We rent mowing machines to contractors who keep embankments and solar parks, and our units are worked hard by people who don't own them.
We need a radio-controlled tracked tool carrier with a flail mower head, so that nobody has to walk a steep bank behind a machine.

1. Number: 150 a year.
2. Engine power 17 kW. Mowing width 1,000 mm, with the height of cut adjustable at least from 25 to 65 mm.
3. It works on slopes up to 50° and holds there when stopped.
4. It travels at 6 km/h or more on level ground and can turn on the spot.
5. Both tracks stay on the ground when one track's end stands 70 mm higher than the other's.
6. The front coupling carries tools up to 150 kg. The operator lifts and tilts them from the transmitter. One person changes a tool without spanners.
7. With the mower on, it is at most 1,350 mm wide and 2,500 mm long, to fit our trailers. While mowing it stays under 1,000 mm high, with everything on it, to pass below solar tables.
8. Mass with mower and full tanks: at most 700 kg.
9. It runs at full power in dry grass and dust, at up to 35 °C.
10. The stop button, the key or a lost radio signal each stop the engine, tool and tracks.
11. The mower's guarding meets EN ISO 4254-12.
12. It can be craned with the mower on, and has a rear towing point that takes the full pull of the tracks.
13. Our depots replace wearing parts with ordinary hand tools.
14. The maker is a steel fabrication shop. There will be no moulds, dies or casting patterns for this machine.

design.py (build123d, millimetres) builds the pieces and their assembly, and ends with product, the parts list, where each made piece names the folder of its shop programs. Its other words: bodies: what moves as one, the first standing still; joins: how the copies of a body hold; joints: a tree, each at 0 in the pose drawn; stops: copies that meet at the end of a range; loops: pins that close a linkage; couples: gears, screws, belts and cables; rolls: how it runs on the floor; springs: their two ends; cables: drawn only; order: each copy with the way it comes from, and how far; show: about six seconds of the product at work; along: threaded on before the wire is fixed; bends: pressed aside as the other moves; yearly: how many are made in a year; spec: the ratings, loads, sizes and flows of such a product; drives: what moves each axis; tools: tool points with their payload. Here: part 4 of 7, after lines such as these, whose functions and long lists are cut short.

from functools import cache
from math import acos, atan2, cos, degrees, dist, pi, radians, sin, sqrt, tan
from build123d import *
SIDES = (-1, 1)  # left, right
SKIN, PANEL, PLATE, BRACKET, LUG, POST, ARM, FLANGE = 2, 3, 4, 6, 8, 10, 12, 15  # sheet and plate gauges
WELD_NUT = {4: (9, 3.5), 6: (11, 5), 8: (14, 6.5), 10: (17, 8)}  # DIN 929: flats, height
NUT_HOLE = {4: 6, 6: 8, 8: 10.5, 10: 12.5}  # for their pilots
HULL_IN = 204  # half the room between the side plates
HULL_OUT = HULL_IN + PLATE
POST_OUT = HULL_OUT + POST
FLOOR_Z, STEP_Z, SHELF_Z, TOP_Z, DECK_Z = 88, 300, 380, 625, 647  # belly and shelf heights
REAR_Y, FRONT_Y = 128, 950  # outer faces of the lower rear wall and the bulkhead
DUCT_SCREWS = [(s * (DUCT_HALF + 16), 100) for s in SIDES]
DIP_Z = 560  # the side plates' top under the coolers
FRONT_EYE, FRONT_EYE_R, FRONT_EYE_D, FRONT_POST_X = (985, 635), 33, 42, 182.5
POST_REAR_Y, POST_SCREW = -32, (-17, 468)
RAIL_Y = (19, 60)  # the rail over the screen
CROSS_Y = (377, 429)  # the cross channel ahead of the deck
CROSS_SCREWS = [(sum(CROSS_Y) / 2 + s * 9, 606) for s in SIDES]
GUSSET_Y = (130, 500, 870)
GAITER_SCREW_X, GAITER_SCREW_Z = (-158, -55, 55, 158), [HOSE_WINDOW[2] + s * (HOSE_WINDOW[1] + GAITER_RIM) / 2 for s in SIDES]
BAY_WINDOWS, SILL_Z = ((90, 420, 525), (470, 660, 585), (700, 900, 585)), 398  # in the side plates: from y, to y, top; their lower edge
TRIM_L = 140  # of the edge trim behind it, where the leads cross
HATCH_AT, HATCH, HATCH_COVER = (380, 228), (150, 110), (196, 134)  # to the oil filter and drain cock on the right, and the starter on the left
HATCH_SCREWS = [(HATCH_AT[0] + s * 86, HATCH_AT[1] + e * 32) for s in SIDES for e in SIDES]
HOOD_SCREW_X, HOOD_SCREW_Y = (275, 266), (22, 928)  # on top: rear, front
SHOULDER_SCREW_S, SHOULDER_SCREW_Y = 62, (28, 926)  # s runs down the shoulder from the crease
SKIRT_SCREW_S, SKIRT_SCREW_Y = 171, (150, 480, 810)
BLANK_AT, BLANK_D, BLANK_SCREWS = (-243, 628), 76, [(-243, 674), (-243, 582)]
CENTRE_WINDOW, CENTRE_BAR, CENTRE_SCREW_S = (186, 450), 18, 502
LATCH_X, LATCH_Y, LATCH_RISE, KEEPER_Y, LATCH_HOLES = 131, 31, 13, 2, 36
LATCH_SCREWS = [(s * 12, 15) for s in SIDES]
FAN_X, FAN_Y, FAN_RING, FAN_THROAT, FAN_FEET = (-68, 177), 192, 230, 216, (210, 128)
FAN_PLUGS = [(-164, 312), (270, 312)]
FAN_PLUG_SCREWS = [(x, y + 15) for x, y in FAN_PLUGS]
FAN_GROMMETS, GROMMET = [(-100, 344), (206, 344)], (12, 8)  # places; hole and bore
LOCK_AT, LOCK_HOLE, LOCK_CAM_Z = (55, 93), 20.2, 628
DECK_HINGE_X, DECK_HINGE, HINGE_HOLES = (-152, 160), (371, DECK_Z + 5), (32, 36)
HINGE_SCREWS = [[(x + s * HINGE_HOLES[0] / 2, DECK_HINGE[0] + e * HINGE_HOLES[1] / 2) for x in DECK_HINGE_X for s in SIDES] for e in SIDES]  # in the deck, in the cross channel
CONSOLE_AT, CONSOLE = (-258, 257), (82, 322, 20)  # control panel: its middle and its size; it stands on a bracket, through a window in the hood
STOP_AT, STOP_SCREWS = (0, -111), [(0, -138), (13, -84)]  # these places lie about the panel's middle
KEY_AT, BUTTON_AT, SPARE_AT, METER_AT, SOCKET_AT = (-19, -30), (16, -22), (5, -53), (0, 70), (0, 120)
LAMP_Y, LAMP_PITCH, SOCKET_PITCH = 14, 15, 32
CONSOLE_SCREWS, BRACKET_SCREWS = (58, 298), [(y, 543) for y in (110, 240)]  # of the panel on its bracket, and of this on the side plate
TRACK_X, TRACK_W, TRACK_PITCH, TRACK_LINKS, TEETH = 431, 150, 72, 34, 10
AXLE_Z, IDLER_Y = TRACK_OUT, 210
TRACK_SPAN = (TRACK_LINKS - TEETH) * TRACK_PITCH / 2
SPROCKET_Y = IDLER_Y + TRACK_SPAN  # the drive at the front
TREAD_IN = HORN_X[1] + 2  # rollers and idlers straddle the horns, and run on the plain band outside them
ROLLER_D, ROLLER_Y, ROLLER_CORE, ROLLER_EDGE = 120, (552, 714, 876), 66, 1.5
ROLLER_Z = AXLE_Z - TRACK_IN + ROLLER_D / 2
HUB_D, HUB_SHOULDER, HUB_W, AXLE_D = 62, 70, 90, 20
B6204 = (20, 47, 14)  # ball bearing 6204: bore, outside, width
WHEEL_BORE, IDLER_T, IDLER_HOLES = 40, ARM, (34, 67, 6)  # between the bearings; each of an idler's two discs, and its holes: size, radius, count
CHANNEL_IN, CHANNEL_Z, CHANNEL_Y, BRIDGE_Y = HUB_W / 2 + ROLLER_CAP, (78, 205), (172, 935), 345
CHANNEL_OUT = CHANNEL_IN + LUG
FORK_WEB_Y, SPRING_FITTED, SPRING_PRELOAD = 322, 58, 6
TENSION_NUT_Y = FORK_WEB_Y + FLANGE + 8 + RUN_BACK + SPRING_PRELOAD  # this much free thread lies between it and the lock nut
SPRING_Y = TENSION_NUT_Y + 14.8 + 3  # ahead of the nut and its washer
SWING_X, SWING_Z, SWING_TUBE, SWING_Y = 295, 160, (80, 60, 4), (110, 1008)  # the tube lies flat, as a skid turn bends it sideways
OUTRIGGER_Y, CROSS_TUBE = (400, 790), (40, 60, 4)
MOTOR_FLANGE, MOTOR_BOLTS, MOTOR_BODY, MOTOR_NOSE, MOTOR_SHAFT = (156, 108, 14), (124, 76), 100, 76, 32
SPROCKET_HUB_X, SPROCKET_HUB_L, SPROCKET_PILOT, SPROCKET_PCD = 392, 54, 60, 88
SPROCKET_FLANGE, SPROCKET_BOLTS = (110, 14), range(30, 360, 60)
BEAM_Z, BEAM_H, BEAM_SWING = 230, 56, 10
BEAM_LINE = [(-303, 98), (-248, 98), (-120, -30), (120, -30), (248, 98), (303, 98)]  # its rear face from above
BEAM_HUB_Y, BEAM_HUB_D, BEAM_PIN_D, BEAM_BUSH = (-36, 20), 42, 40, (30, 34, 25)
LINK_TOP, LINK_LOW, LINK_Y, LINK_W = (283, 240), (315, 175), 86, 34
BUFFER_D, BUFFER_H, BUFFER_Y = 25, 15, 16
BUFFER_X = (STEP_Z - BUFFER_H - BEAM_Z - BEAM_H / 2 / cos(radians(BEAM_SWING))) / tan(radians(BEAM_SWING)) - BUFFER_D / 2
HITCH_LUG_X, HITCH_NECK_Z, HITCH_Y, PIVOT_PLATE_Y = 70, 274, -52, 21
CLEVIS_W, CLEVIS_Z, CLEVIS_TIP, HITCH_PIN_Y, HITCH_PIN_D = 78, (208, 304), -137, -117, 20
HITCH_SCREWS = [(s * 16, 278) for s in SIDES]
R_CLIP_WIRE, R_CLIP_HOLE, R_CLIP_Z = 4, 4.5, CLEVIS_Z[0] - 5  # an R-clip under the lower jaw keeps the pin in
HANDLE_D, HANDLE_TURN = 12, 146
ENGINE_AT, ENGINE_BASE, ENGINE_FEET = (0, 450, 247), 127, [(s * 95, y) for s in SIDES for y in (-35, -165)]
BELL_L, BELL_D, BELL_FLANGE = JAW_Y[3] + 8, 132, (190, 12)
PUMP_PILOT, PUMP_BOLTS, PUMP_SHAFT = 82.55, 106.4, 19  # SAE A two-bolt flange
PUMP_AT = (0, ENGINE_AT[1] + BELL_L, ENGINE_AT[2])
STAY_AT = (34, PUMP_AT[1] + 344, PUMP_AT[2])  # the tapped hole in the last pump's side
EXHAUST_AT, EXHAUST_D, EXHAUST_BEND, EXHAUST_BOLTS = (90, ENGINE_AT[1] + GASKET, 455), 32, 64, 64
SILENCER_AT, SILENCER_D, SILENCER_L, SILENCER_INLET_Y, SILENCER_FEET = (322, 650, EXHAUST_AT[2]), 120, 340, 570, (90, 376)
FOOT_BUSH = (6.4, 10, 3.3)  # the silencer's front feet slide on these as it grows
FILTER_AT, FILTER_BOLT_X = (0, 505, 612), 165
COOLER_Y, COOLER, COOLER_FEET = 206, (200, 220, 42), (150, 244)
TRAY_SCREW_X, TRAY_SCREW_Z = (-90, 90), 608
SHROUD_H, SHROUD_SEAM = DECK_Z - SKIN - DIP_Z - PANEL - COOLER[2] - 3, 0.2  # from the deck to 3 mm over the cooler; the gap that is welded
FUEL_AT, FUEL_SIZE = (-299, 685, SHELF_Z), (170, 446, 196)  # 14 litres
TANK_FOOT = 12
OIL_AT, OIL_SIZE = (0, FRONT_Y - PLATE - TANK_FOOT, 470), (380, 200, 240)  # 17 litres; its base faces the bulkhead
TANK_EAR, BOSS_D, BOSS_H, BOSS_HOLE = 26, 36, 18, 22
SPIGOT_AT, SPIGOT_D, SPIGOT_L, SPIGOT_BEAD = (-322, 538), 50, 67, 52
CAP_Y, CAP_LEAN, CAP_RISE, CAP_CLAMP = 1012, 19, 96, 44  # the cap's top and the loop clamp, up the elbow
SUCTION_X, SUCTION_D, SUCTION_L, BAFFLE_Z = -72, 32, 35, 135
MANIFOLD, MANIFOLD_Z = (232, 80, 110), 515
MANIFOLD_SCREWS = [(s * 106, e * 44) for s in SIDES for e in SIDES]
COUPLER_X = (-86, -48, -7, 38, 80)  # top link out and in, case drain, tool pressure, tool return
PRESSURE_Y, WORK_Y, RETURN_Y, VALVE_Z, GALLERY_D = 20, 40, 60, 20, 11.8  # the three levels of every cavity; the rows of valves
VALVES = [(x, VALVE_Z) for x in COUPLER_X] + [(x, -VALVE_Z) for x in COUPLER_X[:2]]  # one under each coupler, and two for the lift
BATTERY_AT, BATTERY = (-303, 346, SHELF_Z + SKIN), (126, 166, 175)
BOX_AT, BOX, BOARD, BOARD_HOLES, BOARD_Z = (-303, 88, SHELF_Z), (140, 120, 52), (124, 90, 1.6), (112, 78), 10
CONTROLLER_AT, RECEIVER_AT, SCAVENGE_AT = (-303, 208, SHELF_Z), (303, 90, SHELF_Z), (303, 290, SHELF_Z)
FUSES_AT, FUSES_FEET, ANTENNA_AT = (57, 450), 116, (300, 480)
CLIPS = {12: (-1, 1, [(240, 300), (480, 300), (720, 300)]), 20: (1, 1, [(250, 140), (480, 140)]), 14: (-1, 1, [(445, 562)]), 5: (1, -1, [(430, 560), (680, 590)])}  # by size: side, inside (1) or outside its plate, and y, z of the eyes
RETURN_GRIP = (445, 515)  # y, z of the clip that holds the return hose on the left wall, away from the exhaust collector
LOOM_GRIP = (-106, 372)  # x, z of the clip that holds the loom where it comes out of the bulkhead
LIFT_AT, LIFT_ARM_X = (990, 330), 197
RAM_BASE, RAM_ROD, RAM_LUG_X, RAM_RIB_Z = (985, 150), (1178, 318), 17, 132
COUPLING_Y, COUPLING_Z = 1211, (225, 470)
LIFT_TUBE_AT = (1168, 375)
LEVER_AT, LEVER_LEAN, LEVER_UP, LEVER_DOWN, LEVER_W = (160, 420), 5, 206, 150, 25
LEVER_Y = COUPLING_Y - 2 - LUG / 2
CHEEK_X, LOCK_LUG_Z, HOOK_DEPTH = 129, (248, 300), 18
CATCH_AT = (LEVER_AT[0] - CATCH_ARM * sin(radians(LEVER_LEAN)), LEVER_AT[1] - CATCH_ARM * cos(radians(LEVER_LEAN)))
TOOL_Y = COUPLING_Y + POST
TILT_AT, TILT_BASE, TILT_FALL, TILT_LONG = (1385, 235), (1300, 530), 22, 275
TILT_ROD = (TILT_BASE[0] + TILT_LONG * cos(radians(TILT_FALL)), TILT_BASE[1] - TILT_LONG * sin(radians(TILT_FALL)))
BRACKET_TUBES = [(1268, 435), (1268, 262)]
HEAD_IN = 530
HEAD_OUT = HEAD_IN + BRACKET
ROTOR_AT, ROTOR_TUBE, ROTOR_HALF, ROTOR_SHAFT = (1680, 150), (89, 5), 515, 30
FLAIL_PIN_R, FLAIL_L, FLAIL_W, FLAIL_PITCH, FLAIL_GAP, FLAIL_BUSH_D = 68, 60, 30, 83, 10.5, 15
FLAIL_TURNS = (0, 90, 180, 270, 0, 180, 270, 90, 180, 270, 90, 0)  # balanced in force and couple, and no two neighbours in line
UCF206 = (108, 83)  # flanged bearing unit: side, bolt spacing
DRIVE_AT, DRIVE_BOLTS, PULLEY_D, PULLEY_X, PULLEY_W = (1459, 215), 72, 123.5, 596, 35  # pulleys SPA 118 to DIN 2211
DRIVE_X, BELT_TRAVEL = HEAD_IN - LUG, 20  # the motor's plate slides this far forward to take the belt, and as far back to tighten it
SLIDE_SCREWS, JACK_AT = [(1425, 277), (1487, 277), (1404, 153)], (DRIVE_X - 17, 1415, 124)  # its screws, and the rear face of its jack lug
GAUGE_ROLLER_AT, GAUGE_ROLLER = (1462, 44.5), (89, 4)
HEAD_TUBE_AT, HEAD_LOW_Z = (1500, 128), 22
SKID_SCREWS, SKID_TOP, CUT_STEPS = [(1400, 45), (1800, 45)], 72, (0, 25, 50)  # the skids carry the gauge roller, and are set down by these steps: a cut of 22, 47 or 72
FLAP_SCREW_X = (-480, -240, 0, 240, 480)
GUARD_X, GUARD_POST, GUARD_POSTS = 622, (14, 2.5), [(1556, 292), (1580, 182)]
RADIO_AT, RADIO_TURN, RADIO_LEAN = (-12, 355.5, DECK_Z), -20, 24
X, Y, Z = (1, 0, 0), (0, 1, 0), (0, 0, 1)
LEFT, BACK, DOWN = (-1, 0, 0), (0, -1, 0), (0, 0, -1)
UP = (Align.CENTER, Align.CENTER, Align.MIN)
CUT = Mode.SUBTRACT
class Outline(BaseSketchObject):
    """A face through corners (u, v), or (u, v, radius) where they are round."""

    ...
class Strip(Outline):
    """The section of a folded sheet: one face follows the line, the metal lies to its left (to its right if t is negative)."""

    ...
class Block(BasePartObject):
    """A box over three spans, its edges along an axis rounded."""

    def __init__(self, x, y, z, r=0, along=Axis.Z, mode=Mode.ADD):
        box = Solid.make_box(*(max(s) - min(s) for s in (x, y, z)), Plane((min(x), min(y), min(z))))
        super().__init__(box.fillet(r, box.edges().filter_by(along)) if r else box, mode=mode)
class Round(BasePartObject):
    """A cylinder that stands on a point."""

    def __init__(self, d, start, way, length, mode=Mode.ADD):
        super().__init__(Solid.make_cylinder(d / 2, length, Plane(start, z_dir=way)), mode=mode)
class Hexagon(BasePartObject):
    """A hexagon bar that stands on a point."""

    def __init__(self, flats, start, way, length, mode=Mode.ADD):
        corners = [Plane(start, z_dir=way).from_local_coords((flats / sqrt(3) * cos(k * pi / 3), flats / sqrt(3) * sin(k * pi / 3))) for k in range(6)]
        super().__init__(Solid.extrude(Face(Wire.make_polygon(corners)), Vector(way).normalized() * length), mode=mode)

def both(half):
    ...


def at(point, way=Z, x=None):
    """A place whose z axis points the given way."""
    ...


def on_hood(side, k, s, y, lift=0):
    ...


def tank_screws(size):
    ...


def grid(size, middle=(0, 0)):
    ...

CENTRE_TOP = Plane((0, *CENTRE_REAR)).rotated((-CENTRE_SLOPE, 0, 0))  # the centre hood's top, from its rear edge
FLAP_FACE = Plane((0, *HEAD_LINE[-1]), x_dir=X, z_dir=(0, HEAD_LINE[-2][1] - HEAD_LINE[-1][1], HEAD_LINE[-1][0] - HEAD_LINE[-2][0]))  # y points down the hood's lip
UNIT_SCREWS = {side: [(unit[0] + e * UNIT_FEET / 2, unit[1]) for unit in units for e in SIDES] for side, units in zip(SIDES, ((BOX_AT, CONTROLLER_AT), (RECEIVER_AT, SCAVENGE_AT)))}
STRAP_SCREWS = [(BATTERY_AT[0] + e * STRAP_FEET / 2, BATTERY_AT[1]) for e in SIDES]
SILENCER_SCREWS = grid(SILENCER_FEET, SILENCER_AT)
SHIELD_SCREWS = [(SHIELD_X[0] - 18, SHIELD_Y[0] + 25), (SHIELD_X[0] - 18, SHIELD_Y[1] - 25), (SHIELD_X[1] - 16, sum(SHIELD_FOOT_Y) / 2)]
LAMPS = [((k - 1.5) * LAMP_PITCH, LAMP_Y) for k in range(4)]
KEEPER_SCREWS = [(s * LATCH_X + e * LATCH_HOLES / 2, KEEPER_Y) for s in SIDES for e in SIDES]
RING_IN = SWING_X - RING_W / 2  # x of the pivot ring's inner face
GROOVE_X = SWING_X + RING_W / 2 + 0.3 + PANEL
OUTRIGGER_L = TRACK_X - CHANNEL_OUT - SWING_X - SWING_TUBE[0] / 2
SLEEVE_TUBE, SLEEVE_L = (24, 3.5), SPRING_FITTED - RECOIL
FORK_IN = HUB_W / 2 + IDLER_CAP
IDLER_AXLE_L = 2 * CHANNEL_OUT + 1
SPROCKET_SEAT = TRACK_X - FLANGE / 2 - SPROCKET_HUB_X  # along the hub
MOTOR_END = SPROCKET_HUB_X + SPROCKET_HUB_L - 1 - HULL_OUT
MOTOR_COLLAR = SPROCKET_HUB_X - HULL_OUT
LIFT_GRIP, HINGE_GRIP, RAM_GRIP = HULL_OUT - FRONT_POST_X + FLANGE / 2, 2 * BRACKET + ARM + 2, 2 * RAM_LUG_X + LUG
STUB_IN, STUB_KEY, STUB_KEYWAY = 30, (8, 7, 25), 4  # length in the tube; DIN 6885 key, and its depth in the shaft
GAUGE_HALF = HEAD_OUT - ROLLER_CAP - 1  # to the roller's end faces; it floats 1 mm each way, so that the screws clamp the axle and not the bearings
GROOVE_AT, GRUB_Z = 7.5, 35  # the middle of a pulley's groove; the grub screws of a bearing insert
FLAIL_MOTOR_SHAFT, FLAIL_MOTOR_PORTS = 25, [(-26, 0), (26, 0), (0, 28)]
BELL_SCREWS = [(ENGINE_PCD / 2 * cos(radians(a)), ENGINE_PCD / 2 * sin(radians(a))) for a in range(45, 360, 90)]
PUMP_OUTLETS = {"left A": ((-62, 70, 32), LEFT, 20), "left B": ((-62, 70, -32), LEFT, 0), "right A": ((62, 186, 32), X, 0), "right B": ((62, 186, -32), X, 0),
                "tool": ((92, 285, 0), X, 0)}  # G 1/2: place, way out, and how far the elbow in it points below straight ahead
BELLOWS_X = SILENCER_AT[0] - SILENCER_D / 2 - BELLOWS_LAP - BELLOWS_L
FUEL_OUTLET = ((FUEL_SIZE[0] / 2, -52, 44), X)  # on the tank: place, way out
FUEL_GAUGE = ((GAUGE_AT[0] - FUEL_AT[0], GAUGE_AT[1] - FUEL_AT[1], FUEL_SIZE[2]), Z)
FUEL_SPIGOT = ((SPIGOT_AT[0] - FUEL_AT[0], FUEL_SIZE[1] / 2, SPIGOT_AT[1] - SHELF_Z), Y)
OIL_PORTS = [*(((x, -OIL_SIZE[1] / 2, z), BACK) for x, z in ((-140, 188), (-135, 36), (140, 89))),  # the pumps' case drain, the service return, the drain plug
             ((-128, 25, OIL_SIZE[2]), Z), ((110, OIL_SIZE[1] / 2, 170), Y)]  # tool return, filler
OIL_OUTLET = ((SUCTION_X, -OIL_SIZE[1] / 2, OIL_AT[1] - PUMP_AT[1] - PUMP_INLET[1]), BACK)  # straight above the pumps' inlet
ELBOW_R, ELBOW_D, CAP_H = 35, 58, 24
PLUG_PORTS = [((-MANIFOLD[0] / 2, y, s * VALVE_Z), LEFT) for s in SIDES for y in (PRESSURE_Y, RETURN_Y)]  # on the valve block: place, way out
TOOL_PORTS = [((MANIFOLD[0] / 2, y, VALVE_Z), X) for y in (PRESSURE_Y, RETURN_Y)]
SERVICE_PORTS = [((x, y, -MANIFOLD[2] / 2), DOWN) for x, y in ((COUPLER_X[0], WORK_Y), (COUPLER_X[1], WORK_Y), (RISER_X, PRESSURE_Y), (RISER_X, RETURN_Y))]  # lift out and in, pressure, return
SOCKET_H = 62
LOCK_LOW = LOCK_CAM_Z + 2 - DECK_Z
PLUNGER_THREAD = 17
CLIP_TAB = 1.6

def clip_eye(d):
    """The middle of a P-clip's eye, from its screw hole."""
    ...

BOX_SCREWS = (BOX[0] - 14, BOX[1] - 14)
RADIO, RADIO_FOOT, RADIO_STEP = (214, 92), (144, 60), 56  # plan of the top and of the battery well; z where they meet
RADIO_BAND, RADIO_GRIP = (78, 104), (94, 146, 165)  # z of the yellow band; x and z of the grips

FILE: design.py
RADIO_PLACE = Pos(RADIO_AT) * Rot(0, 0, RADIO_TURN) * Rot(-RADIO_LEAN, 0, 0) * Pos(0, -RADIO_FOOT[1] / 2, 0)


@cache
def make_radio_case():
    with BuildPart() as case:
        for z, size in ((0, RADIO_FOOT), (RADIO_STEP, (RADIO_FOOT[0] + 8, RADIO[1] - 6))):
            with BuildSketch(Plane.XY.offset(z)):
                RectangleRounded(*size, 12)
        loft(ruled=True)
        Block(both(RADIO[0] / 2 - 3), both(RADIO[1] / 2 - 3), (RADIO_STEP, RADIO_BAND[0]), 18)
    return case.part


@cache
def make_radio_frame():
    (z0, z1), (x, low, top), half = RADIO_BAND, RADIO_GRIP, RADIO[1] / 2
    horn = [(67, z0 + 16, 6), (67, 118, 20), (x - 6, low, 6), (x, low), (x, top), (x - 22, top, 30), (26, 121, 36)]
    lip = [(22, 108, 36), (x - 18, low + 3, 20), (x, low + 3), *horn[4:]]
    with BuildPart() as frame:
        Block(both(RADIO[0] / 2), both(half), RADIO_BAND, 20)
        for s in SIDES:
            with BuildSketch(Plane.XZ.offset(s * (half - 4))):
                Outline(*horn, *[(-p[0], *p[1:]) for p in horn[::-1]])
            extrude(amount=5, both=True)
            with BuildSketch(Plane.XZ.offset(s * (half + 1))):
                Outline(*lip, *[(-p[0], *p[1:]) for p in lip[::-1]])
            extrude(amount=1.5, both=True)
    return frame.part


@cache
def make_radio_grip():
    (x, low, top), half = RADIO_GRIP, RADIO[1] / 2
    with BuildPart() as grip:
        with BuildSketch(Plane.XY.offset(low)):
            Outline((x, -half), (x + 40, -half, 26), (x + 40, half, 26), (x, half), (x, half - 8), (x + 32, half - 8, 18), (x + 32, 8 - half, 18), (x, 8 - half))
        extrude(amount=top - low)
    return grip.part


@cache
def make_radio_stick():
    with BuildPart() as stick:
        Cone(16, 9, 10, align=UP)
        Block(both(13), both(7), (8, 32), 4)
    return stick.part


@cache
def make_radio_stop():
    with BuildPart() as stop:
        Round(20, (0, 0, 0), Z, 18)
        Round(34, (0, 0, 18), Z, 13)
    return stop.part


@cache
def make_radio_key():
    """Its key hangs on a ring under the right grip."""
    x, low = RADIO_GRIP[0] + 35, RADIO_GRIP[1]
    with BuildPart() as key:
        Block((x - 2, x + 2), both(3), (low - 7, low))
        with Locations(at((x, 0, low - 17), Y)):
            Torus(12, 1.2)
        with Locations(Pos(x, 0, low - 27) * Rot(0, -14, 0)):
            Block(both(4), both(2), (-12, 0))
            Round(7, (0, 0, -10), DOWN, 28)
            Round(10, (0, 0, -36), DOWN, 16)
    return key.part


@cache
def make_radio_belt():
    with BuildPart() as belt:
        with Locations(CENTRE_TOP.location):
            Block((-124, 60), (42, 66), (0, 62), 10, Axis.X)
        Block((-142, -104), (400, 496), (722, 748), 12, Axis.Y)
        Block((-164, -104), (398, 423), (DECK_Z, 738), 20, Axis.Y)
        with BuildSketch(Plane.XY.offset(722)):
            Strip([(50, 490), (104, 470), (108, 384)], 4)
        extrude(amount=30)
        Block((108, 111), (384, 420), (DECK_Z, 740))
        with BuildSketch(Plane.XY.offset(DECK_Z)):
            Strip([(68, 320), (108, 358), (108, 390)], -3)
        extrude(amount=25)
        Block((56, 80), (283, 326), (DECK_Z, DECK_Z + 10), 4)  # its buckle
        for x in (62, 72):
            Block((x, x + 2), (289, 314), (DECK_Z + 7, DECK_Z + 10), mode=CUT)
        add([RADIO_PLACE * make_radio_case(), RADIO_PLACE * make_radio_frame()], mode=CUT)
    return belt.part


# ---- Standard parts ----
PITCH = {3: 0.5, 4: 0.7, 5: 0.8, 6: 1, 8: 1.25, 10: 1.5, 12: 1.75, 16: 2}
HEX = {5: (8, 3.5, 4.7), 6: (10, 4, 5.2), 8: (13, 5.3, 6.8), 10: (16, 6.4, 8.4), 12: (18, 7.5, 10.8), 16: (24, 10, 14.8)}  # flats, head, nut
FLANGED = {6: (10, 6.6, 14.2), 8: (13, 8.1, 18), 10: (15, 9.2, 22.3)}  # DIN 6921: flats, head, flange
PAN = {3: (5.6, 2.4), 4: (8, 3.1), 5: (9.5, 3.7)}
CAP_HEAD = {8: 13, 10: 16, 12: 18}
LOCK_NUT = {5: 6.2, 6: 7, 10: 11.4, 12: 14.4}


@cache
def make_hex_bolt(d, length):
    with BuildPart() as bolt:
        Hexagon(HEX[d][0], (0, 0, 0), Z, HEX[d][1])
        Round(d, (0, 0, 0), DOWN, length)
    return bolt.part


@cache
def make_flange_bolt(d, length):
    flats, high, flange = FLANGED[d]
    with BuildPart() as bolt:
        Round(flange, (0, 0, 0), Z, 0.2 * d)
        Hexagon(flats, (0, 0, 0), Z, high)
        Round(d, (0, 0, 0), DOWN, length)
    return bolt.part


@cache
def make_cap_screw(d, length):
    with BuildPart() as screw:
        Round(CAP_HEAD[d], (0, 0, 0), Z, d)
        Hexagon(0.8 * d, (0, 0, d), DOWN, d / 2, CUT)
        Round(d, (0, 0, 0), DOWN, length)
    return screw.part


@cache
def make_countersunk_screw(d, length):
    head = 2.24 * d
    with BuildPart() as screw:
        Cone(d / 2, head / 2, (head - d) / 2, align=(Align.CENTER, Align.CENTER, Align.MAX))
        Round(d, (0, 0, 0), DOWN, length)
        Hexagon(5 / 8 * d, (0, 0, 0), DOWN, 3 / 8 * d, CUT)
    return screw.part


@cache
def make_pan_screw(d, length):
    head, high = PAN[d]
    with BuildPart() as screw:
        Round(head, (0, 0, 0), Z, high)
        fillet(screw.edges().sort_by(Axis.Z)[-1], high / 2)
        with Locations((0, 0, high)), PolarLocations(0, 2, 0, 180):
            Box(d, d / 5, high, mode=CUT)
        Round(d, (0, 0, 0), DOWN, length)
    return screw.part


@cache
def make_set_screw(d, length):
    with BuildPart() as screw:
        Round(d, (0, 0, 0), DOWN, length)
        Hexagon(d / 2, (0, 0, 0), DOWN, d / 3, CUT)
    return screw.part


@cache
def make_nut(d, flats, high, collar=0):
    with BuildPart() as nut:
        Hexagon(flats, (0, 0, 0), Z, high)
        Round(0.9 * flats, (0, 0, 0), Z, max(high, collar))
        Hole(d / 2)
    return nut.part


def make_lock_nut(d):
    return make_nut(d, HEX[d][0], HEX[d][2], LOCK_NUT[d])


@cache
def make_ring(bore, outside, high):
    """A washer, bush or spring, standing on z = 0."""
    with BuildPart() as ring:
        Cylinder(outside / 2, high, align=UP)
        Hole(bore / 2)
    return ring.part


@cache
def make_bearing_ring(inner):
    """Of a sealed 6204: the inner ring with the balls, or the outer ring with the seals."""
    bore, outside, width = B6204
    gap = 0 if inner else 0.05
    with BuildPart() as ring:
        Round(outside, (0, 0, 0), Z, width)
        with BuildPart(mode=Mode.INTERSECT if inner else CUT):
            Round(28.6 + 2 * gap, (0, 0, 0), Z, width)
            Round(40 + 2 * gap, (0, 0, 3 - gap), Z, width - 6 + 2 * gap)
        Hole(bore / 2)
    return ring.part


@cache
def make_circlip(groove, outside, t):
    with BuildPart() as clip:
        Cylinder(outside / 2, t, align=UP)
        Hole(groove / 2)
        Block(both(0.08 * groove), (-outside, 0), (0, t), mode=CUT)
    return clip.part


@cache
def make_weld_nut(d):
    with BuildPart() as nut:
        Hexagon(WELD_NUT[d][0], (0, 0, 0), Z, WELD_NUT[d][1])
        Round(NUT_HOLE[d] - 0.2, (0, 0, 0), DOWN, 0.8)
        Hole(d / 2)
    return nut.part


@cache
def make_thumb_screw():
    with BuildPart() as screw:
        Round(24, (0, 0, 0), Z, 5)
        chamfer(screw.edges().filter_by(GeomType.CIRCLE), 0.5)
        Round(6, (0, 0, 0), DOWN, 12)
    return screw.part


@cache
def make_grommet():
    hole, bore = GROMMET
    with BuildPart() as grommet:
        Round(hole + 5, (0, 0, 2), DOWN, SKIN + 4)
        fillet(grommet.edges().filter_by(GeomType.CIRCLE), 1.5)
        Round(hole + 6, (0, 0, 0), DOWN, SKIN, CUT)
        Round(hole, (0, 0, 0), DOWN, SKIN)
        Hole(bore / 2)
    return grommet.part


@cache
def make_weld_stud():
    with BuildPart() as stud:
        Round(6.5, (0, 0, 0), Z, 1)
        Round(5, (0, 0, 0), Z, 12)
    return stud.part


@cache
def make_joint_ring():
    """Outer ring of a GE12 spherical plain bearing."""
    with BuildPart() as ring:
        Cylinder(22 / 2, 7)
        Sphere(9.03, mode=CUT)
    return ring.part


@cache
def make_joint_ball():
    with BuildPart() as ball:
        Sphere(9)
        Cylinder(10, 10, mode=Mode.INTERSECT)
        Hole(12 / 2)
    return ball.part


# ---- Where every copy stands; pairs run left, right ----
def across(x, y, z, way=1):
    """A pair of places at -x and +x, their z axes pointing out (or in, for way = -1)."""
    return [at((s * x, y, z), (s * way, 0, 0), DOWN) for s in SIDES]


def pair(x, y=0, z=0):
    return [Pos(s * x, y, z) for s in SIDES]


def on(base, points, z=0, way=Z):
    """Places on a parent's plane."""
    return [base * at((*p, z), way, X) for p in points]


def lifted(places, by):
    return [place * Pos(0, 0, by) for place in places]


def turned_over(places, by):
    return [place * Pos(0, 0, -by) * Rot(180, 0, 0) for place in places]


def ram_place(base, rod):
    way = Vector(0, rod[0] - base[0], rod[1] - base[1]).normalized()
    return at((0, *base), (0, -way.Z, way.Y), way)


HERE = Location()
HOOD_HOLES = [place for s in SIDES for place in [*(Pos(s * x, y, TOP_Z) for x, y in zip(HOOD_SCREW_X, HOOD_SCREW_Y)), *(on_hood(s, 1, SHOULDER_SCREW_S, y) for y in SHOULDER_SCREW_Y),
                                                 *(on_hood(s, 2, SKIRT_SCREW_S, y) for y in SKIRT_SCREW_Y)]]
POST_HOLES = across(POST_OUT + PANEL, *POST_SCREW)
DECK, PANEL_TOP, SHELF = Pos(0, 0, DECK_Z), Pos(*CONSOLE_AT, TOP_Z - SKIN + CONSOLE[2]), Pos(0, 0, SHELF_Z)
FAN_HOLES = on(DECK, [p for x in FAN_X for p in grid(FAN_FEET, (x, FAN_Y))], 4)
LOCK, BEAM, DECK_HINGES = Pos(*LOCK_AT, DECK_Z), Pos(0, 0, BEAM_Z), [Pos(x, *DECK_HINGE) for x in DECK_HINGE_X]
FUEL, OIL, BLOCK, BOX_PLACE = Pos(FUEL_AT), at(OIL_AT, BACK, X), Pos(0, FRONT_Y, MANIFOLD_Z), Pos(BOX_AT)
TANK_PORTS = [FUEL * at(*FUEL_OUTLET, BACK), FUEL * at(*FUEL_GAUGE), *(OIL * at(*port) for port in OIL_PORTS)]
TANK_MOUTHS = lifted(TANK_PORTS, BOSS_H)
FILLER = Pos(SPIGOT_AT[0], CAP_Y, SPIGOT_AT[1]) * Rot(0, -CAP_LEAN, 0)
FILLER_CLAMP = FILLER * at((clip_eye(ELBOW_D)[2], -clip_eye(ELBOW_D)[0], CAP_CLAMP), LEFT, Y)
SERVICE_MOUTHS = [BLOCK * at(*port, Y) for port in SERVICE_PORTS]
SOCKETS = [BLOCK * Pos(x, WORK_Y, MANIFOLD[2] / 2) for x in COUPLER_X]
CAVITIES = [BLOCK * at((x, MANIFOLD[1], z), Y, plug) for (x, z), plug in zip(VALVES, (LEFT, X, DOWN, DOWN, DOWN, LEFT, X))]
FUSES, ANTENNA = at((-HULL_IN, *FUSES_AT), X, Z), at((ANTENNA_AT[0], FRONT_Y, ANTENNA_AT[1]), Y, Z)
FUSE_STUDS = on(FUSES, [(s * FUSES_FEET / 2, 0) for s in SIDES])
CLIP_STUDS = {d: [at((s * (HULL_IN if inside > 0 else HULL_OUT), y, z - clip_eye(d)[0]), (-s * inside, 0, 0), Z) for y, z in eyes] for d, (s, inside, eyes) in CLIPS.items()}
CLIP_STUDS[12] += [at((LOOM_GRIP[0] + clip_eye(12)[0], FRONT_Y, LOOM_GRIP[1]), Y, LEFT)]
RETURN_STUD = at((-HULL_IN, RETURN_GRIP[0], RETURN_GRIP[1] - clip_eye(20)[0]), X, Z)

STUDS = FUSE_STUDS + [stud for studs in CLIP_STUDS.values() for stud in studs] + [RETURN_STUD]
BELL = at(ENGINE_AT, Y, X)
WHEELS = [(s * TRACK_X, y, z) for s in SIDES for y, z in [(IDLER_Y, AXLE_Z), *((y, ROLLER_Z) for y in ROLLER_Y)]]  # idler and three rollers a side
IDLERS, ROLLERS = WHEELS[::4], [w for k, w in enumerate(WHEELS) if k % 4]
faces = lambda wheels, half: [at((x + e * half, y, z), (e, 0, 0)) for x, y, z in wheels for e in SIDES]
GAUGE = [(0, *GAUGE_ROLLER_AT)]
BEARINGS = faces(WHEELS, HUB_W / 2 - B6204[2]) + faces(GAUGE, GAUGE_HALF - B6204[2])
TENSION = lambda y, way=Y: [at((s * TRACK_X, y, AXLE_Z), way, X) for s in SIDES]
SPROCKET_HUBS = across(SPROCKET_HUB_X, SPROCKET_Y, AXLE_Z)
MOTORS = [at((s * HULL_OUT, SPROCKET_Y, AXLE_Z), (s, 0, 0), Y) for s in SIDES]
LINK_EYES = [(s * x, LINK_Y, z) for s in SIDES for x, z in (LINK_TOP, LINK_LOW)]
LEVERS = [Pos(s * LEVER_AT[0], LEVER_Y, LEVER_AT[1]) * Rot(0, 0, 90 - 90 * s) * Rot(0, LEVER_LEAN, 0) for s in SIDES]
LEVER_BOLTS = lambda y, way: [at((s * LEVER_AT[0], y, LEVER_AT[1]), way, X) for s in SIDES]
CATCH_Y = LEVER_Y + LUG / 2 + 0.5 + PLUNGER_THREAD  # its thread ends 0.5 off the lever
CATCHES = [at((s * CATCH_AT[0], CATCH_Y, CATCH_AT[1]), Y, Z) for s in SIDES]
LIFT_RAM, TILT_RAM = ram_place(RAM_BASE, RAM_ROD), ram_place(TILT_BASE, TILT_ROD)
RAM_LONG = dist(RAM_BASE, RAM_ROD)
LIFT_PINS, HINGE_PINS = across(HULL_OUT, *LIFT_AT), across(CHEEK_X + HINGE_GRIP / 2, *TILT_AT)
RAM_PINS = [at((RAM_GRIP / 2, *p), X) for p in (RAM_BASE, RAM_ROD, TILT_BASE, TILT_ROD)]
ROTOR, FLAP = Pos(0, *ROTOR_AT), FLAP_FACE.location * Pos(0, -14)
FLAILS = [ROTOR * Rot(turn + 45, 0, 0) * Pos((k - (len(FLAIL_TURNS) - 1) / 2) * FLAIL_PITCH, 0, 0) for k, turn in enumerate(FLAIL_TURNS)]
FLAIL_PINS = lifted(FLAILS, FLAIL_PIN_R)
UNITS = [at((s * HEAD_OUT, *ROTOR_AT), (s, 0, 0), Y) for s in SIDES]
DRIVE = at((DRIVE_X, *DRIVE_AT), X, Y)
JACK_L, JACK = 90, at(JACK_AT, BACK, X)  # its screw's tip lies on the cross tube
along_x = lambda y, z, x=0, up=Y: at((x, y, z), X, up)

AT = {
    "Belly plate": [HERE], "Side plate": pair(HULL_IN + PLATE / 2), "Bulkhead": [HERE], "Rear step": [Pos(0, 0, STEP_Z)],
    "Intake pocket": [HERE], "Blower duct": [HERE], "Duct screw": on(HERE, DUCT_SCREWS, STEP_Z + PLATE + SKIN), "Pump stay": [Pos(STAY_AT)], "Stay screw": [Pos(STAY_AT) * at((BRACKET, 0, 0), X)],
    "Hatch cover": pair(HULL_OUT + SKIN / 2, *HATCH_AT), "Hatch screw": [at((s * (HULL_OUT + SKIN), *p), (s, 0, 0)) for s in SIDES for p in HATCH_SCREWS],
    "Hose gaiter": [Pos(0, FRONT_Y, 0)], "Gaiter bar": [Pos(0, FRONT_Y + PLATE, z) for z in GAITER_SCREW_Z], "Gaiter screw": [at((x, FRONT_Y + PLATE + PANEL, z), Y) for z in GAITER_SCREW_Z for x in GAITER_SCREW_X],
    "Motor doubler": [along_x(SPROCKET_Y, AXLE_Z, s * (HULL_IN - ARM / 2)) for s in SIDES],
    "Engine bed": [Pos(0, ENGINE_AT[1], 0)], "Rear post": pair(HULL_OUT + POST / 2), "Front post": pair(FRONT_POST_X), "Rear rail": [HERE],
    "Left shelf": [HERE], "Right shelf": [HERE],
    "Gusset": [Pos(s * HULL_OUT, y, SHELF_Z - PANEL) * Rot(0, 0, 90 - 90 * s) for s in SIDES for y in GUSSET_Y],
    "Left front panel": [Pos(0, FRONT_Y, 0)], "Right front panel": [Pos(0, FRONT_Y, 0)], "Ram lug": pair(RAM_LUG_X, *RAM_BASE),
    "Hitch lug": pair(HITCH_LUG_X), "Hitch bar": [Pos(0, HITCH_Y, 0)], "Pivot plate": [Pos(0, PIVOT_PLATE_Y, BEAM_Z)],
    "Beam pin": [at((0, BEAM_HUB_Y[1] + 0.3, BEAM_Z), BACK)],
    "Clevis": [Pos(0, HITCH_Y, 0)], "Clevis cheek": pair(CLEVIS_W / 2 - PLATE / 2, HITCH_Y),
    "Clevis screw": [at((x, HITCH_Y - BRACKET, z), BACK) for x, z in HITCH_SCREWS],
    "Hitch pin": [Pos(0, HITCH_PIN_Y, CLEVIS_Z[1])], "Hitch clip": [Pos(0, HITCH_PIN_Y, R_CLIP_Z)], "Hitch handle": [Pos(0, HITCH_PIN_Y, CLEVIS_Z[1] + HANDLE_D / 2) * Rot(0, 0, HANDLE_TURN + 3)],
    "Beam buffer": pair(BUFFER_X, BUFFER_Y, STEP_Z), "Buffer nut": pair(BUFFER_X, BUFFER_Y, STEP_Z + PLATE),

    "Beam web": [BEAM], "Beam face": [BEAM * Rot(0, 90 - 90 * s, 0) for s in SIDES], "Beam chord": [BEAM * Pos(0, 0, s * (BEAM_H - BRACKET) / 2) for s in SIDES], "Beam doubler": [BEAM * Pos(0, BEAM_LINE[2][1], 0)],
    "Beam hub": [at((0, BEAM_HUB_Y[0], BEAM_Z), Y)], "Beam bush": [at((0, y - s * BEAM_BUSH[2], BEAM_Z), (0, s, 0)) for s, y in zip(SIDES, BEAM_HUB_Y)],
    "End washer": across(SPROCKET_HUB_X + SPROCKET_HUB_L, SPROCKET_Y, AXLE_Z) + [at((0, BEAM_HUB_Y[0] - 0.3, BEAM_Z), BACK)],
    "Link": [at((Vector(a) + Vector(b)) / 2, Y, Vector(a) - Vector(b)) for a, b in zip(LINK_EYES[::2], LINK_EYES[1::2])],
    "Link bearing": [at(eye, Y) for eye in LINK_EYES], "Link ball": [at(eye, Y) for eye in LINK_EYES],
    "Link spacer": [at((x, y + e * 5, z), (0, e, 0)) for x, y, z in LINK_EYES for e in SIDES],
    "Link bolt": [at((x, y - 12, z), BACK) for x, y, z in LINK_EYES[::2]], "Link screw": [at((x, y - 12, z), BACK) for x, y, z in LINK_EYES[1::2]],
    "Link nut": [at((x, BEAM_LINE[0][1] + LUG, z), Y) for x, y, z in LINK_EYES[::2]],

    "Track motor": MOTORS, "Track motor shaft": across(HULL_OUT, SPROCKET_Y, AXLE_Z),
    "Sprocket key": [m * Pos(MOTOR_SHAFT / 2 - 5, 0, (MOTOR_COLLAR + MOTOR_END) / 2) for m in across(HULL_OUT, SPROCKET_Y, AXLE_Z)],
    "Trunnion": lifted(MOTORS, MOTOR_FLANGE[2]), "Trunnion flange": lifted(MOTORS, MOTOR_FLANGE[2]),
    "Motor bolt": [p for m in MOTORS for p in on(m, grid(MOTOR_BOLTS), MOTOR_FLANGE[2] + ARM)],
    "Thrust ring": across(GROOVE_X - PANEL, SPROCKET_Y, AXLE_Z), "Trunnion circlip": across(GROOVE_X + 0.05, SPROCKET_Y, AXLE_Z),
    "Sprocket hub": SPROCKET_HUBS, "Sprocket": lifted(SPROCKET_HUBS, SPROCKET_SEAT),
    "Sprocket screw": [hub * Rot(0, 0, a) * Pos(SPROCKET_PCD / 2, 0, SPROCKET_SEAT + FLANGE) for hub in SPROCKET_HUBS for a in SPROCKET_BOLTS],
    "Pivot ring": across(SWING_X, SPROCKET_Y, AXLE_Z), "Pivot bush": across(RING_IN, SPROCKET_Y, AXLE_Z),
    "Pivot cheek": [Pos(s * SWING_X + e * (SWING_TUBE[0] + PLATE) / 2, SPROCKET_Y, AXLE_Z) for s in SIDES for e in SIDES],
    "Swing arm": [at((s * SWING_X, sum(SWING_Y) / 2, SWING_Z), Y, X) for s in SIDES], "Arm end": [Pos(s * SWING_X, SWING_Y[0] - ARM / 2, SWING_Z) * Rot(0, 0, 90 - 90 * s) for s in SIDES],
    "Outrigger": [along_x(y, SWING_Z, s * (TRACK_X - CHANNEL_OUT - OUTRIGGER_L / 2), Z) for s in SIDES for y in OUTRIGGER_Y],
    "Roller cheek": pair(TRACK_X - CHANNEL_IN - LUG / 2), "Outer cheek": pair(TRACK_X + CHANNEL_IN + LUG / 2), "Roller bridge": pair(TRACK_X), "Spring wall": pair(TRACK_X, SPRING_Y + SPRING_FITTED, AXLE_Z),
    "Fork leg": [Pos(s * TRACK_X + e * (FORK_IN + BRACKET / 2), IDLER_Y, AXLE_Z) for s in SIDES for e in SIDES], "Fork web": pair(TRACK_X, FORK_WEB_Y, AXLE_Z),
    "Tension screw": TENSION(FORK_WEB_Y, BACK), "Tension lock nut": TENSION(FORK_WEB_Y + FLANGE), "Tension nut": TENSION(TENSION_NUT_Y),
    "Spring seat": TENSION(SPRING_Y - 3), "Recoil spring": TENSION(SPRING_Y), "Spring sleeve": TENSION(SPRING_Y + SLEEVE_L / 2), "Preload nut": TENSION(SPRING_Y + SPRING_FITTED + ARM),
    "Idler": faces(IDLERS, TREAD_IN + IDLER_T / 2), "Idler hub": [at(w, X) for w in IDLERS],
    "Roller": [at(w, X) for w in ROLLERS], "Idler axle": [at(w, X) for w in IDLERS], "Roller axle": [at(w, X) for w in ROLLERS],
    "Bearing inner ring": BEARINGS, "Bearing outer ring": BEARINGS, "Bearing spacer": [at(w, X) for w in WHEELS],
    "Idler cap": faces(IDLERS, HUB_W / 2), "Roller cap": faces(ROLLERS, HUB_W / 2) + faces(GAUGE, GAUGE_HALF),
    "Idler washer": faces(IDLERS, IDLER_AXLE_L / 2), "Idler screw": faces(IDLERS, IDLER_AXLE_L / 2 + 2.5),
    "Roller screw": faces(ROLLERS, CHANNEL_OUT) + faces(GAUGE, HEAD_OUT + POST),
    "Track": pair(TRACK_X, IDLER_Y + TRACK_SPAN / 2, AXLE_Z),

    "Engine": [Pos(ENGINE_AT)], "Crankshaft": [BELL], "Jaw coupling": [BELL], "Bell housing": [BELL], "Pump stack": [Pos(PUMP_AT)], "Pump shaft": lifted([BELL], BELL_L),
    "Engine screw": [at((x, ENGINE_AT[1] + y, ENGINE_AT[2] - ENGINE_BASE - PLATE), DOWN) for x, y in ENGINE_FEET],
    "Bell screw": on(BELL, BELL_SCREWS, BELL_FLANGE[1]), "Pump screw": on(BELL, [(s * PUMP_BOLTS / 2, 0) for s in SIDES], BELL_L + 14),
    "Pump elbow": [Pos(PUMP_AT) * at(place, way, (0, cos(radians(fall)), -sin(radians(fall)))) for place, way, fall in PUMP_OUTLETS.values()],
    "Exhaust bellows": [at((BELLOWS_X, SILENCER_INLET_Y, EXHAUST_AT[2]), X)], "Foot bush": on(SHELF, SILENCER_SCREWS[1::2]),
    "Exhaust gasket": [Pos(EXHAUST_AT)], "Exhaust flange": [Pos(EXHAUST_AT)], "Exhaust pipe": [Pos(EXHAUST_AT)], "Silencer": [Pos(SILENCER_AT)],
    "Exhaust screw": [Pos(EXHAUST_AT) * at((0, BRACKET, s * EXHAUST_BOLTS / 2), Y) for s in SIDES], "Silencer screw": on(SHELF, SILENCER_SCREWS[::2], 3) + on(SHELF, SILENCER_SCREWS[1::2], FOOT_BUSH[2]),
    "Heat shield": [SHELF], "Shield screw": on(SHELF, SHIELD_SCREWS, SKIN),
    "Cross channel": [HERE], "Cross screw": [place for screw in CROSS_SCREWS for place in across(HULL_OUT, *screw)],
    "Air filter": [Pos(FILTER_AT)], "Filter screw": [at((s * FILTER_BOLT_X, CROSS_Y[1] + 4, FILTER_AT[2]), Y) for s in SIDES],
    "Cooler tray": [HERE], "Tray screw": [at((x, y, TRAY_SCREW_Z), way) for y, way in ((RAIL_Y[1] + PANEL, Y), (CROSS_Y[0] - PANEL, BACK)) for x in TRAY_SCREW_X],
    "Oil cooler": [Pos(x, COOLER_Y, DIP_Z + PANEL) for x in FAN_X], "Cooler screw": on(HERE, [p for x in FAN_X for p in grid(COOLER_FEET, (x, COOLER_Y))], DIP_Z + PANEL + 3),
    "Scavenge unit": [Pos(SCAVENGE_AT)],

    "Fuel tank tray": [FUEL], "Fuel tank lid": [FUEL], "Fuel tank wall": [FUEL], "Oil tank tray": [OIL], "Oil tank lid": [OIL], "Oil tank floor": [OIL], "Tank boss": TANK_PORTS,
    "Oil tank baffle": lifted([OIL], BAFFLE_Z), "Suction stub": lifted([OIL * at(*OIL_OUTLET)], SUCTION_L / 2),
    "Tank foot": on(FUEL, tank_screws(FUEL_SIZE), SKIN) + on(OIL, tank_screws(OIL_SIZE), 0, DOWN),
    "Tank screw": on(FUEL, tank_screws(FUEL_SIZE), -PANEL, DOWN) + on(OIL, tank_screws(OIL_SIZE), -TANK_FOOT - PLATE, DOWN),
    "Fuel pick-up": TANK_MOUTHS[:1], "Fuel gauge": TANK_MOUTHS[1:2], "Hose nipple": TANK_MOUTHS[2:4], "Drain plug": TANK_MOUTHS[4:5], "Return filter": TANK_MOUTHS[5:6], "Oil breather": TANK_MOUTHS[6:],
    "Filler spigot": [FUEL * at(*FUEL_SPIGOT)], "Filler elbow": [FILLER], "Filler cap": lifted([FILLER], CAP_RISE - CAP_H),
    "Hose clip": [at((SPIGOT_AT[0], FRONT_Y + 5, SPIGOT_AT[1]), Y, X), FILLER * Pos(0, 0, CAP_CLAMP + 12) * Rot(0, 0, 90)],
    "Filler stay": [FILLER_CLAMP], "Filler clamp": [FILLER_CLAMP], "Clamp screw": turned_over([FILLER_CLAMP], PANEL), "Clamp nut": lifted([FILLER_CLAMP], CLIP_TAB),
    "Manifold": [BLOCK], "Manifold screw": [BLOCK * at((x, MANIFOLD[1], z), Y) for x, z in MANIFOLD_SCREWS],
    "Cylinder valve": CAVITIES[:2] + CAVITIES[5:], "Unloading valve": CAVITIES[2:3], "Tool valve": CAVITIES[3:4], "Relief valve": CAVITIES[4:5],
    "Hose elbow": [BLOCK * at(*port, DOWN) for port in TOOL_PORTS], "Lowering valve": SERVICE_MOUTHS[:1], "Service nipple": SERVICE_MOUTHS[1:], "Gallery plug": [BLOCK * at(*port) for port in PLUG_PORTS],
    "Small coupler": SOCKETS[:2], "Drain coupler": SOCKETS[2:3], "Large coupler": SOCKETS[3:],
    "Small hose end": lifted(SOCKETS[:2], SOCKET_H), "Drain hose end": lifted(SOCKETS[2:3], SOCKET_H), "Large hose end": lifted(SOCKETS[3:], SOCKET_H),

    "Battery": [Pos(BATTERY_AT)], "Battery pad": lifted([Pos(BATTERY_AT)], BATTERY[2]), "Battery strap": [Pos(BATTERY_AT)],
    "Battery tray": [Pos(*BATTERY_AT[:2], SHELF_Z)], "Strap screw": on(SHELF, STRAP_SCREWS, 2 * SKIN),
    "Valve controller": [Pos(CONTROLLER_AT)], "Radio receiver": [Pos(RECEIVER_AT)], "Unit screw": on(SHELF, UNIT_SCREWS[-1] + UNIT_SCREWS[1], 4),
    "Antenna": [ANTENNA], "Antenna nut": turned_over([ANTENNA], PANEL), "Fuse holder": [FUSES], "Wall stud": STUDS,
    "Loom clip": lifted(CLIP_STUDS[12], 1), "Hose P-clip": lifted(CLIP_STUDS[20] + [RETURN_STUD], 1), "Lead clip": lifted(CLIP_STUDS[5], 1), "Fuel clip": lifted(CLIP_STUDS[14], 1),
    "Stud nut": [stud * Pos(0, 0, 4 if stud in FUSE_STUDS else 1 + CLIP_TAB) for stud in STUDS],
    "Edge trim": [at((s * (HULL_IN + PLATE / 2), BAY_WINDOWS[0][0] + 25 + TRIM_L / 2, SILL_Z), Z, Y) for s in SIDES],
    "Relay box": [BOX_PLACE], "Relay box lid": lifted([BOX_PLACE], BOX[2]), "Relay board": lifted([BOX_PLACE], BOARD_Z),
    "Board screw": on(BOX_PLACE, grid(BOARD_HOLES), BOARD_Z + BOARD[2]), "Lid screw": on(BOX_PLACE, grid(BOX_SCREWS), BOX[2] + 3),

    "Left corner panel": [HERE], "Right corner panel": [HERE], "Left hood": [HERE], "Right hood": [HERE],
    "Hood washer": HOOD_HOLES, "Hood screw": lifted(HOOD_HOLES, 2),
    "Post washer": POST_HOLES, "Post screw": lifted(POST_HOLES, 2),
    "Blanking plate": [Pos(*BLANK_AT, TOP_Z - SKIN)], "Blanking screw": on(HERE, BLANK_SCREWS, TOP_Z),
    "Centre hood": [CENTRE_TOP.location], "Hood insert": [CENTRE_TOP.location * Pos(0, 24 + CENTRE_WINDOW[1] / 2, -SKIN)], "Centre screw": [CENTRE_TOP.location * Pos(0, CENTRE_SCREW_S)],
    "Control panel": [PANEL_TOP], "Panel bush": on(PANEL_TOP, grid(CONSOLE_SCREWS), -SKIN, DOWN), "Panel screw": on(PANEL_TOP, grid(CONSOLE_SCREWS), -CONSOLE[2] - PANEL, DOWN),
    "Panel bracket": [HERE], "Bracket screw": [at((-HULL_OUT - PANEL, *p), LEFT) for p in BRACKET_SCREWS], "Blanking plug": on(PANEL_TOP, [SPARE_AT]),
    "Emergency stop switch": on(PANEL_TOP, [STOP_AT], -SKIN), "Emergency stop knob": on(PANEL_TOP, [STOP_AT]), "Stop screw": on(PANEL_TOP, STOP_SCREWS),
    "Key switch": on(PANEL_TOP, [KEY_AT]), "Key switch nut": on(PANEL_TOP, [KEY_AT], -SKIN, DOWN),
    "Push button": on(PANEL_TOP, [BUTTON_AT]), "Push button nut": on(PANEL_TOP, [BUTTON_AT], -SKIN, DOWN),
    "Pilot lamp": on(PANEL_TOP, LAMPS), "Pilot lamp nut": on(PANEL_TOP, LAMPS, -SKIN, DOWN), "Hour meter": on(PANEL_TOP, [METER_AT]),
    "Service socket": on(PANEL_TOP, [SOCKET_AT], -SKIN), "Socket screw": on(PANEL_TOP, grid((SOCKET_PITCH, SOCKET_PITCH), SOCKET_AT)),
    "Fan deck": [DECK], "Fan": on(DECK, [(x, FAN_Y) for x in FAN_X]), "Fan impeller": on(DECK, [(x, FAN_Y) for x in FAN_X]),
    "Fan shroud": on(DECK, [(x, FAN_Y) for x in FAN_X], -SKIN - SHROUD_H / 2), "Fan screw": FAN_HOLES, "Fan nut": turned_over(FAN_HOLES, 4 + SKIN),
    "Grommet": on(DECK, FAN_GROMMETS), "Fan plug": on(DECK, FAN_PLUGS), "Plug screw": on(DECK, FAN_PLUG_SCREWS, 1.5),
    "Fixed hinge leaf": DECK_HINGES, "Moving hinge leaf": DECK_HINGES, "Hinge screw": on(DECK, HINGE_SCREWS[0] + HINGE_SCREWS[1], 3),
    "Lock housing": [LOCK], "Lock insert": [LOCK], "Lock cam": [LOCK], "Lock nut": turned_over([LOCK], SKIN), "Cam screw": turned_over([LOCK], 4 - LOCK_LOW),
    "Screen mesh": [HERE], "Screen frame": [HERE], "Latch keeper": pair(LATCH_X, KEEPER_Y, DECK_Z), "Keeper screw": on(DECK, KEEPER_SCREWS, 1.5),
    "Latch bracket": pair(LATCH_X, LATCH_Y, DECK_Z), "Latch handle": pair(LATCH_X, LATCH_Y, DECK_Z + LATCH_RISE),
    "Latch screw": [p for base in pair(LATCH_X, LATCH_Y, DECK_Z) for p in on(base, LATCH_SCREWS, 1.5)],

    "Lift arm": pair(LIFT_ARM_X, *LIFT_AT), "Lift tube": [along_x(*LIFT_TUBE_AT)], "Lift lug": pair(RAM_LUG_X, *RAM_ROD), "Coupling plate": [Pos(0, COUPLING_Y, 0)],
    "Hinge bush": across(LIFT_ARM_X - 5, *LIFT_AT) + across(CHEEK_X - 5, *TILT_AT), "Lift pin": LIFT_PINS, "Hinge pin": HINGE_PINS, "Ram pin": RAM_PINS,
    "Pin circlip": turned_over(LIFT_PINS, LIFT_GRIP + 0.55) + turned_over(HINGE_PINS, HINGE_GRIP + 0.55) + turned_over(RAM_PINS, RAM_GRIP + 0.55),
    "Lift cylinder": [LIFT_RAM], "Lift cylinder rod": [LIFT_RAM * Pos(RAM_LONG, 0, 0)], "Tilt cylinder": [TILT_RAM], "Tilt cylinder rod": [TILT_RAM * Pos(TILT_LONG, 0, 0)],
    "Lock lever": LEVERS, "Lever knob": lifted(LEVERS, LEVER_UP - 18), "Lever bolt": LEVER_BOLTS(TOOL_Y, Y), "Lever washer": LEVER_BOLTS(COUPLING_Y, BACK),
    "Lever spring washer": LEVER_BOLTS(LEVER_Y - LUG / 2, BACK), "Lever nut": LEVER_BOLTS(LEVER_Y - LUG / 2 - 0.5, BACK),
    "Index plunger": CATCHES, "Index pin": CATCHES, "Plunger nut": lifted(CATCHES, TOOL_Y - CATCH_Y),
    "Bracket cheek": pair(CHEEK_X, *TILT_AT), "Bracket tube": [along_x(*p, up=Z) for p in BRACKET_TUBES], "Bracket mast": pair(RAM_LUG_X, *TILT_BASE),

    "Flail hood": [ROTOR], "Flail side": pair(HEAD_IN + BRACKET / 2, *ROTOR_AT), "Head tube": [along_x(*HEAD_TUBE_AT, up=Z)],
    "Head lug": [Pos(s * CHEEK_X + e * (HINGE_GRIP - BRACKET) / 2, *TILT_AT) for s in SIDES for e in SIDES], "Head mast": pair(RAM_LUG_X, *TILT_ROD),
    "Skid": pair(HEAD_OUT + POST / 2, *SKID_SCREWS[0]), "Skid screw": [at((s * (HEAD_OUT + POST), *p), (s, 0, 0)) for s in SIDES for p in SKID_SCREWS],
    "Flap": [FLAP], "Flap bar": lifted([FLAP], PLATE), "Flap screw": on(FLAP, [(x, 0) for x in FLAP_SCREW_X], PLATE + PANEL),
    "Rotor tube": [ROTOR * at((0, 0, 0), X)], "Idle stub": [at((-ROTOR_HALF, *ROTOR_AT), LEFT)], "Drive stub": [along_x(*ROTOR_AT, ROTOR_HALF)],
    "Flail lug": [f * Pos(e * (FLAIL_GAP + BRACKET) / 2, 0, 0) for f in FLAILS for e in SIDES],
    "Straight knife": [p * at((-PANEL / 2, 0, 0), X, Z) for p in FLAIL_PINS], "Y knife": [p * at((e * (PANEL / 2 + 0.3), 0, 0), (e, 0, 0), Z) for p in FLAIL_PINS for e in SIDES],
    "Flail bush": [p * at((0, 0, 0), X, Z) for p in FLAIL_PINS], "Flail bolt": [p * at((FLAIL_GAP / 2 + BRACKET, 0, 0), X, Z) for p in FLAIL_PINS], "Flail nut": [p * at((-FLAIL_GAP / 2 - BRACKET, 0, 0), LEFT, Z) for p in FLAIL_PINS],
    "Rotor bearing": UNITS, "Rotor bearing insert": UNITS, "Bearing cap": UNITS[:1], "Bearing screw": [p for unit in UNITS for p in on(unit, grid((UCF206[1], UCF206[1])), 14)],
    "Flail motor": [DRIVE], "Flail motor shaft": [DRIVE], "Flail motor screw": on(DRIVE, grid((DRIVE_BOLTS, DRIVE_BOLTS)), LUG),
    "Motor plate": [DRIVE], "Slide screw": [at((DRIVE_X, *p), LEFT) for p in SLIDE_SCREWS], "Slot cover": pair(HEAD_IN - PANEL / 2, *ROTOR_AT),
    "Jack lug": [Pos(JACK_AT)], "Jack nut": [JACK], "Jack screw": lifted([JACK], JACK_L + JACK_AT[1] - HEAD_TUBE_AT[0] + CROSS_TUBE[1] / 2),
    "Rotor pulley": [along_x(*ROTOR_AT, PULLEY_X)], "Motor pulley": [along_x(*DRIVE_AT, PULLEY_X)],
    "Pulley key": [along_x(*p, PULLEY_X) * Pos(d / 2 - STUB_KEYWAY, 0, 0) for p, d in ((ROTOR_AT, ROTOR_SHAFT), (DRIVE_AT, FLAIL_MOTOR_SHAFT))],
    "Pulley screw": [along_x(*p, PULLEY_X) * at((0, d / 2 + 12, GROOVE_AT), Y) for p, d in ((ROTOR_AT, ROTOR_SHAFT), (DRIVE_AT, FLAIL_MOTOR_SHAFT))],
    "Grub screw": [unit * at(Vector(way) * (ROTOR_SHAFT / 2 + 6) + Vector(0, 0, GRUB_Z), way) for unit in UNITS for way in (X, Y)],
    "Drive belt": [at((Vector(PULLEY_X, *ROTOR_AT) + Vector(PULLEY_X, *DRIVE_AT)) / 2, X, Vector(0, *ROTOR_AT) - Vector(0, *DRIVE_AT))],
    "Gauge roller tube": [along_x(*GAUGE_ROLLER_AT)], "Gauge roller end": faces(GAUGE, GAUGE_HALF), "Gauge roller axle": [along_x(*GAUGE_ROLLER_AT)],
    "Guard face": [Pos(GUARD_X, *DRIVE_AT)], "Guard top": [Pos(HEAD_OUT, *DRIVE_AT)], "Guard bottom": [Pos(HEAD_OUT, *DRIVE_AT)],
    "Guard post": [along_x(*p, HEAD_OUT) for p in GUARD_POSTS], "Guard screw": [along_x(*p, GUARD_X) for p in GUARD_POSTS],

    "Transmitter case": [RADIO_PLACE], "Transmitter frame": [RADIO_PLACE], "Transmitter grip": [RADIO_PLACE, RADIO_PLACE * Rot(0, 0, 180)],
    "Transmitter stick": on(RADIO_PLACE, [(s * 84, -10) for s in SIDES], RADIO_BAND[1]), "Transmitter stop": on(RADIO_PLACE, [(0, -14)], RADIO_BAND[1]), "Transmitter key": [RADIO_PLACE], "Transmitter belt": [HERE],
}
AT["End screw"] = lifted(AT["End washer"], PLATE)

# Sheet is too thin to tap, so it carries weld nuts: the copy, the thread, its screws, and the thickness under their heads
HOOD_SCREWS = {hand: AT["Hood washer"][7 * k:7 * k + 7] for k, hand in enumerate(("Left", "Right"))}
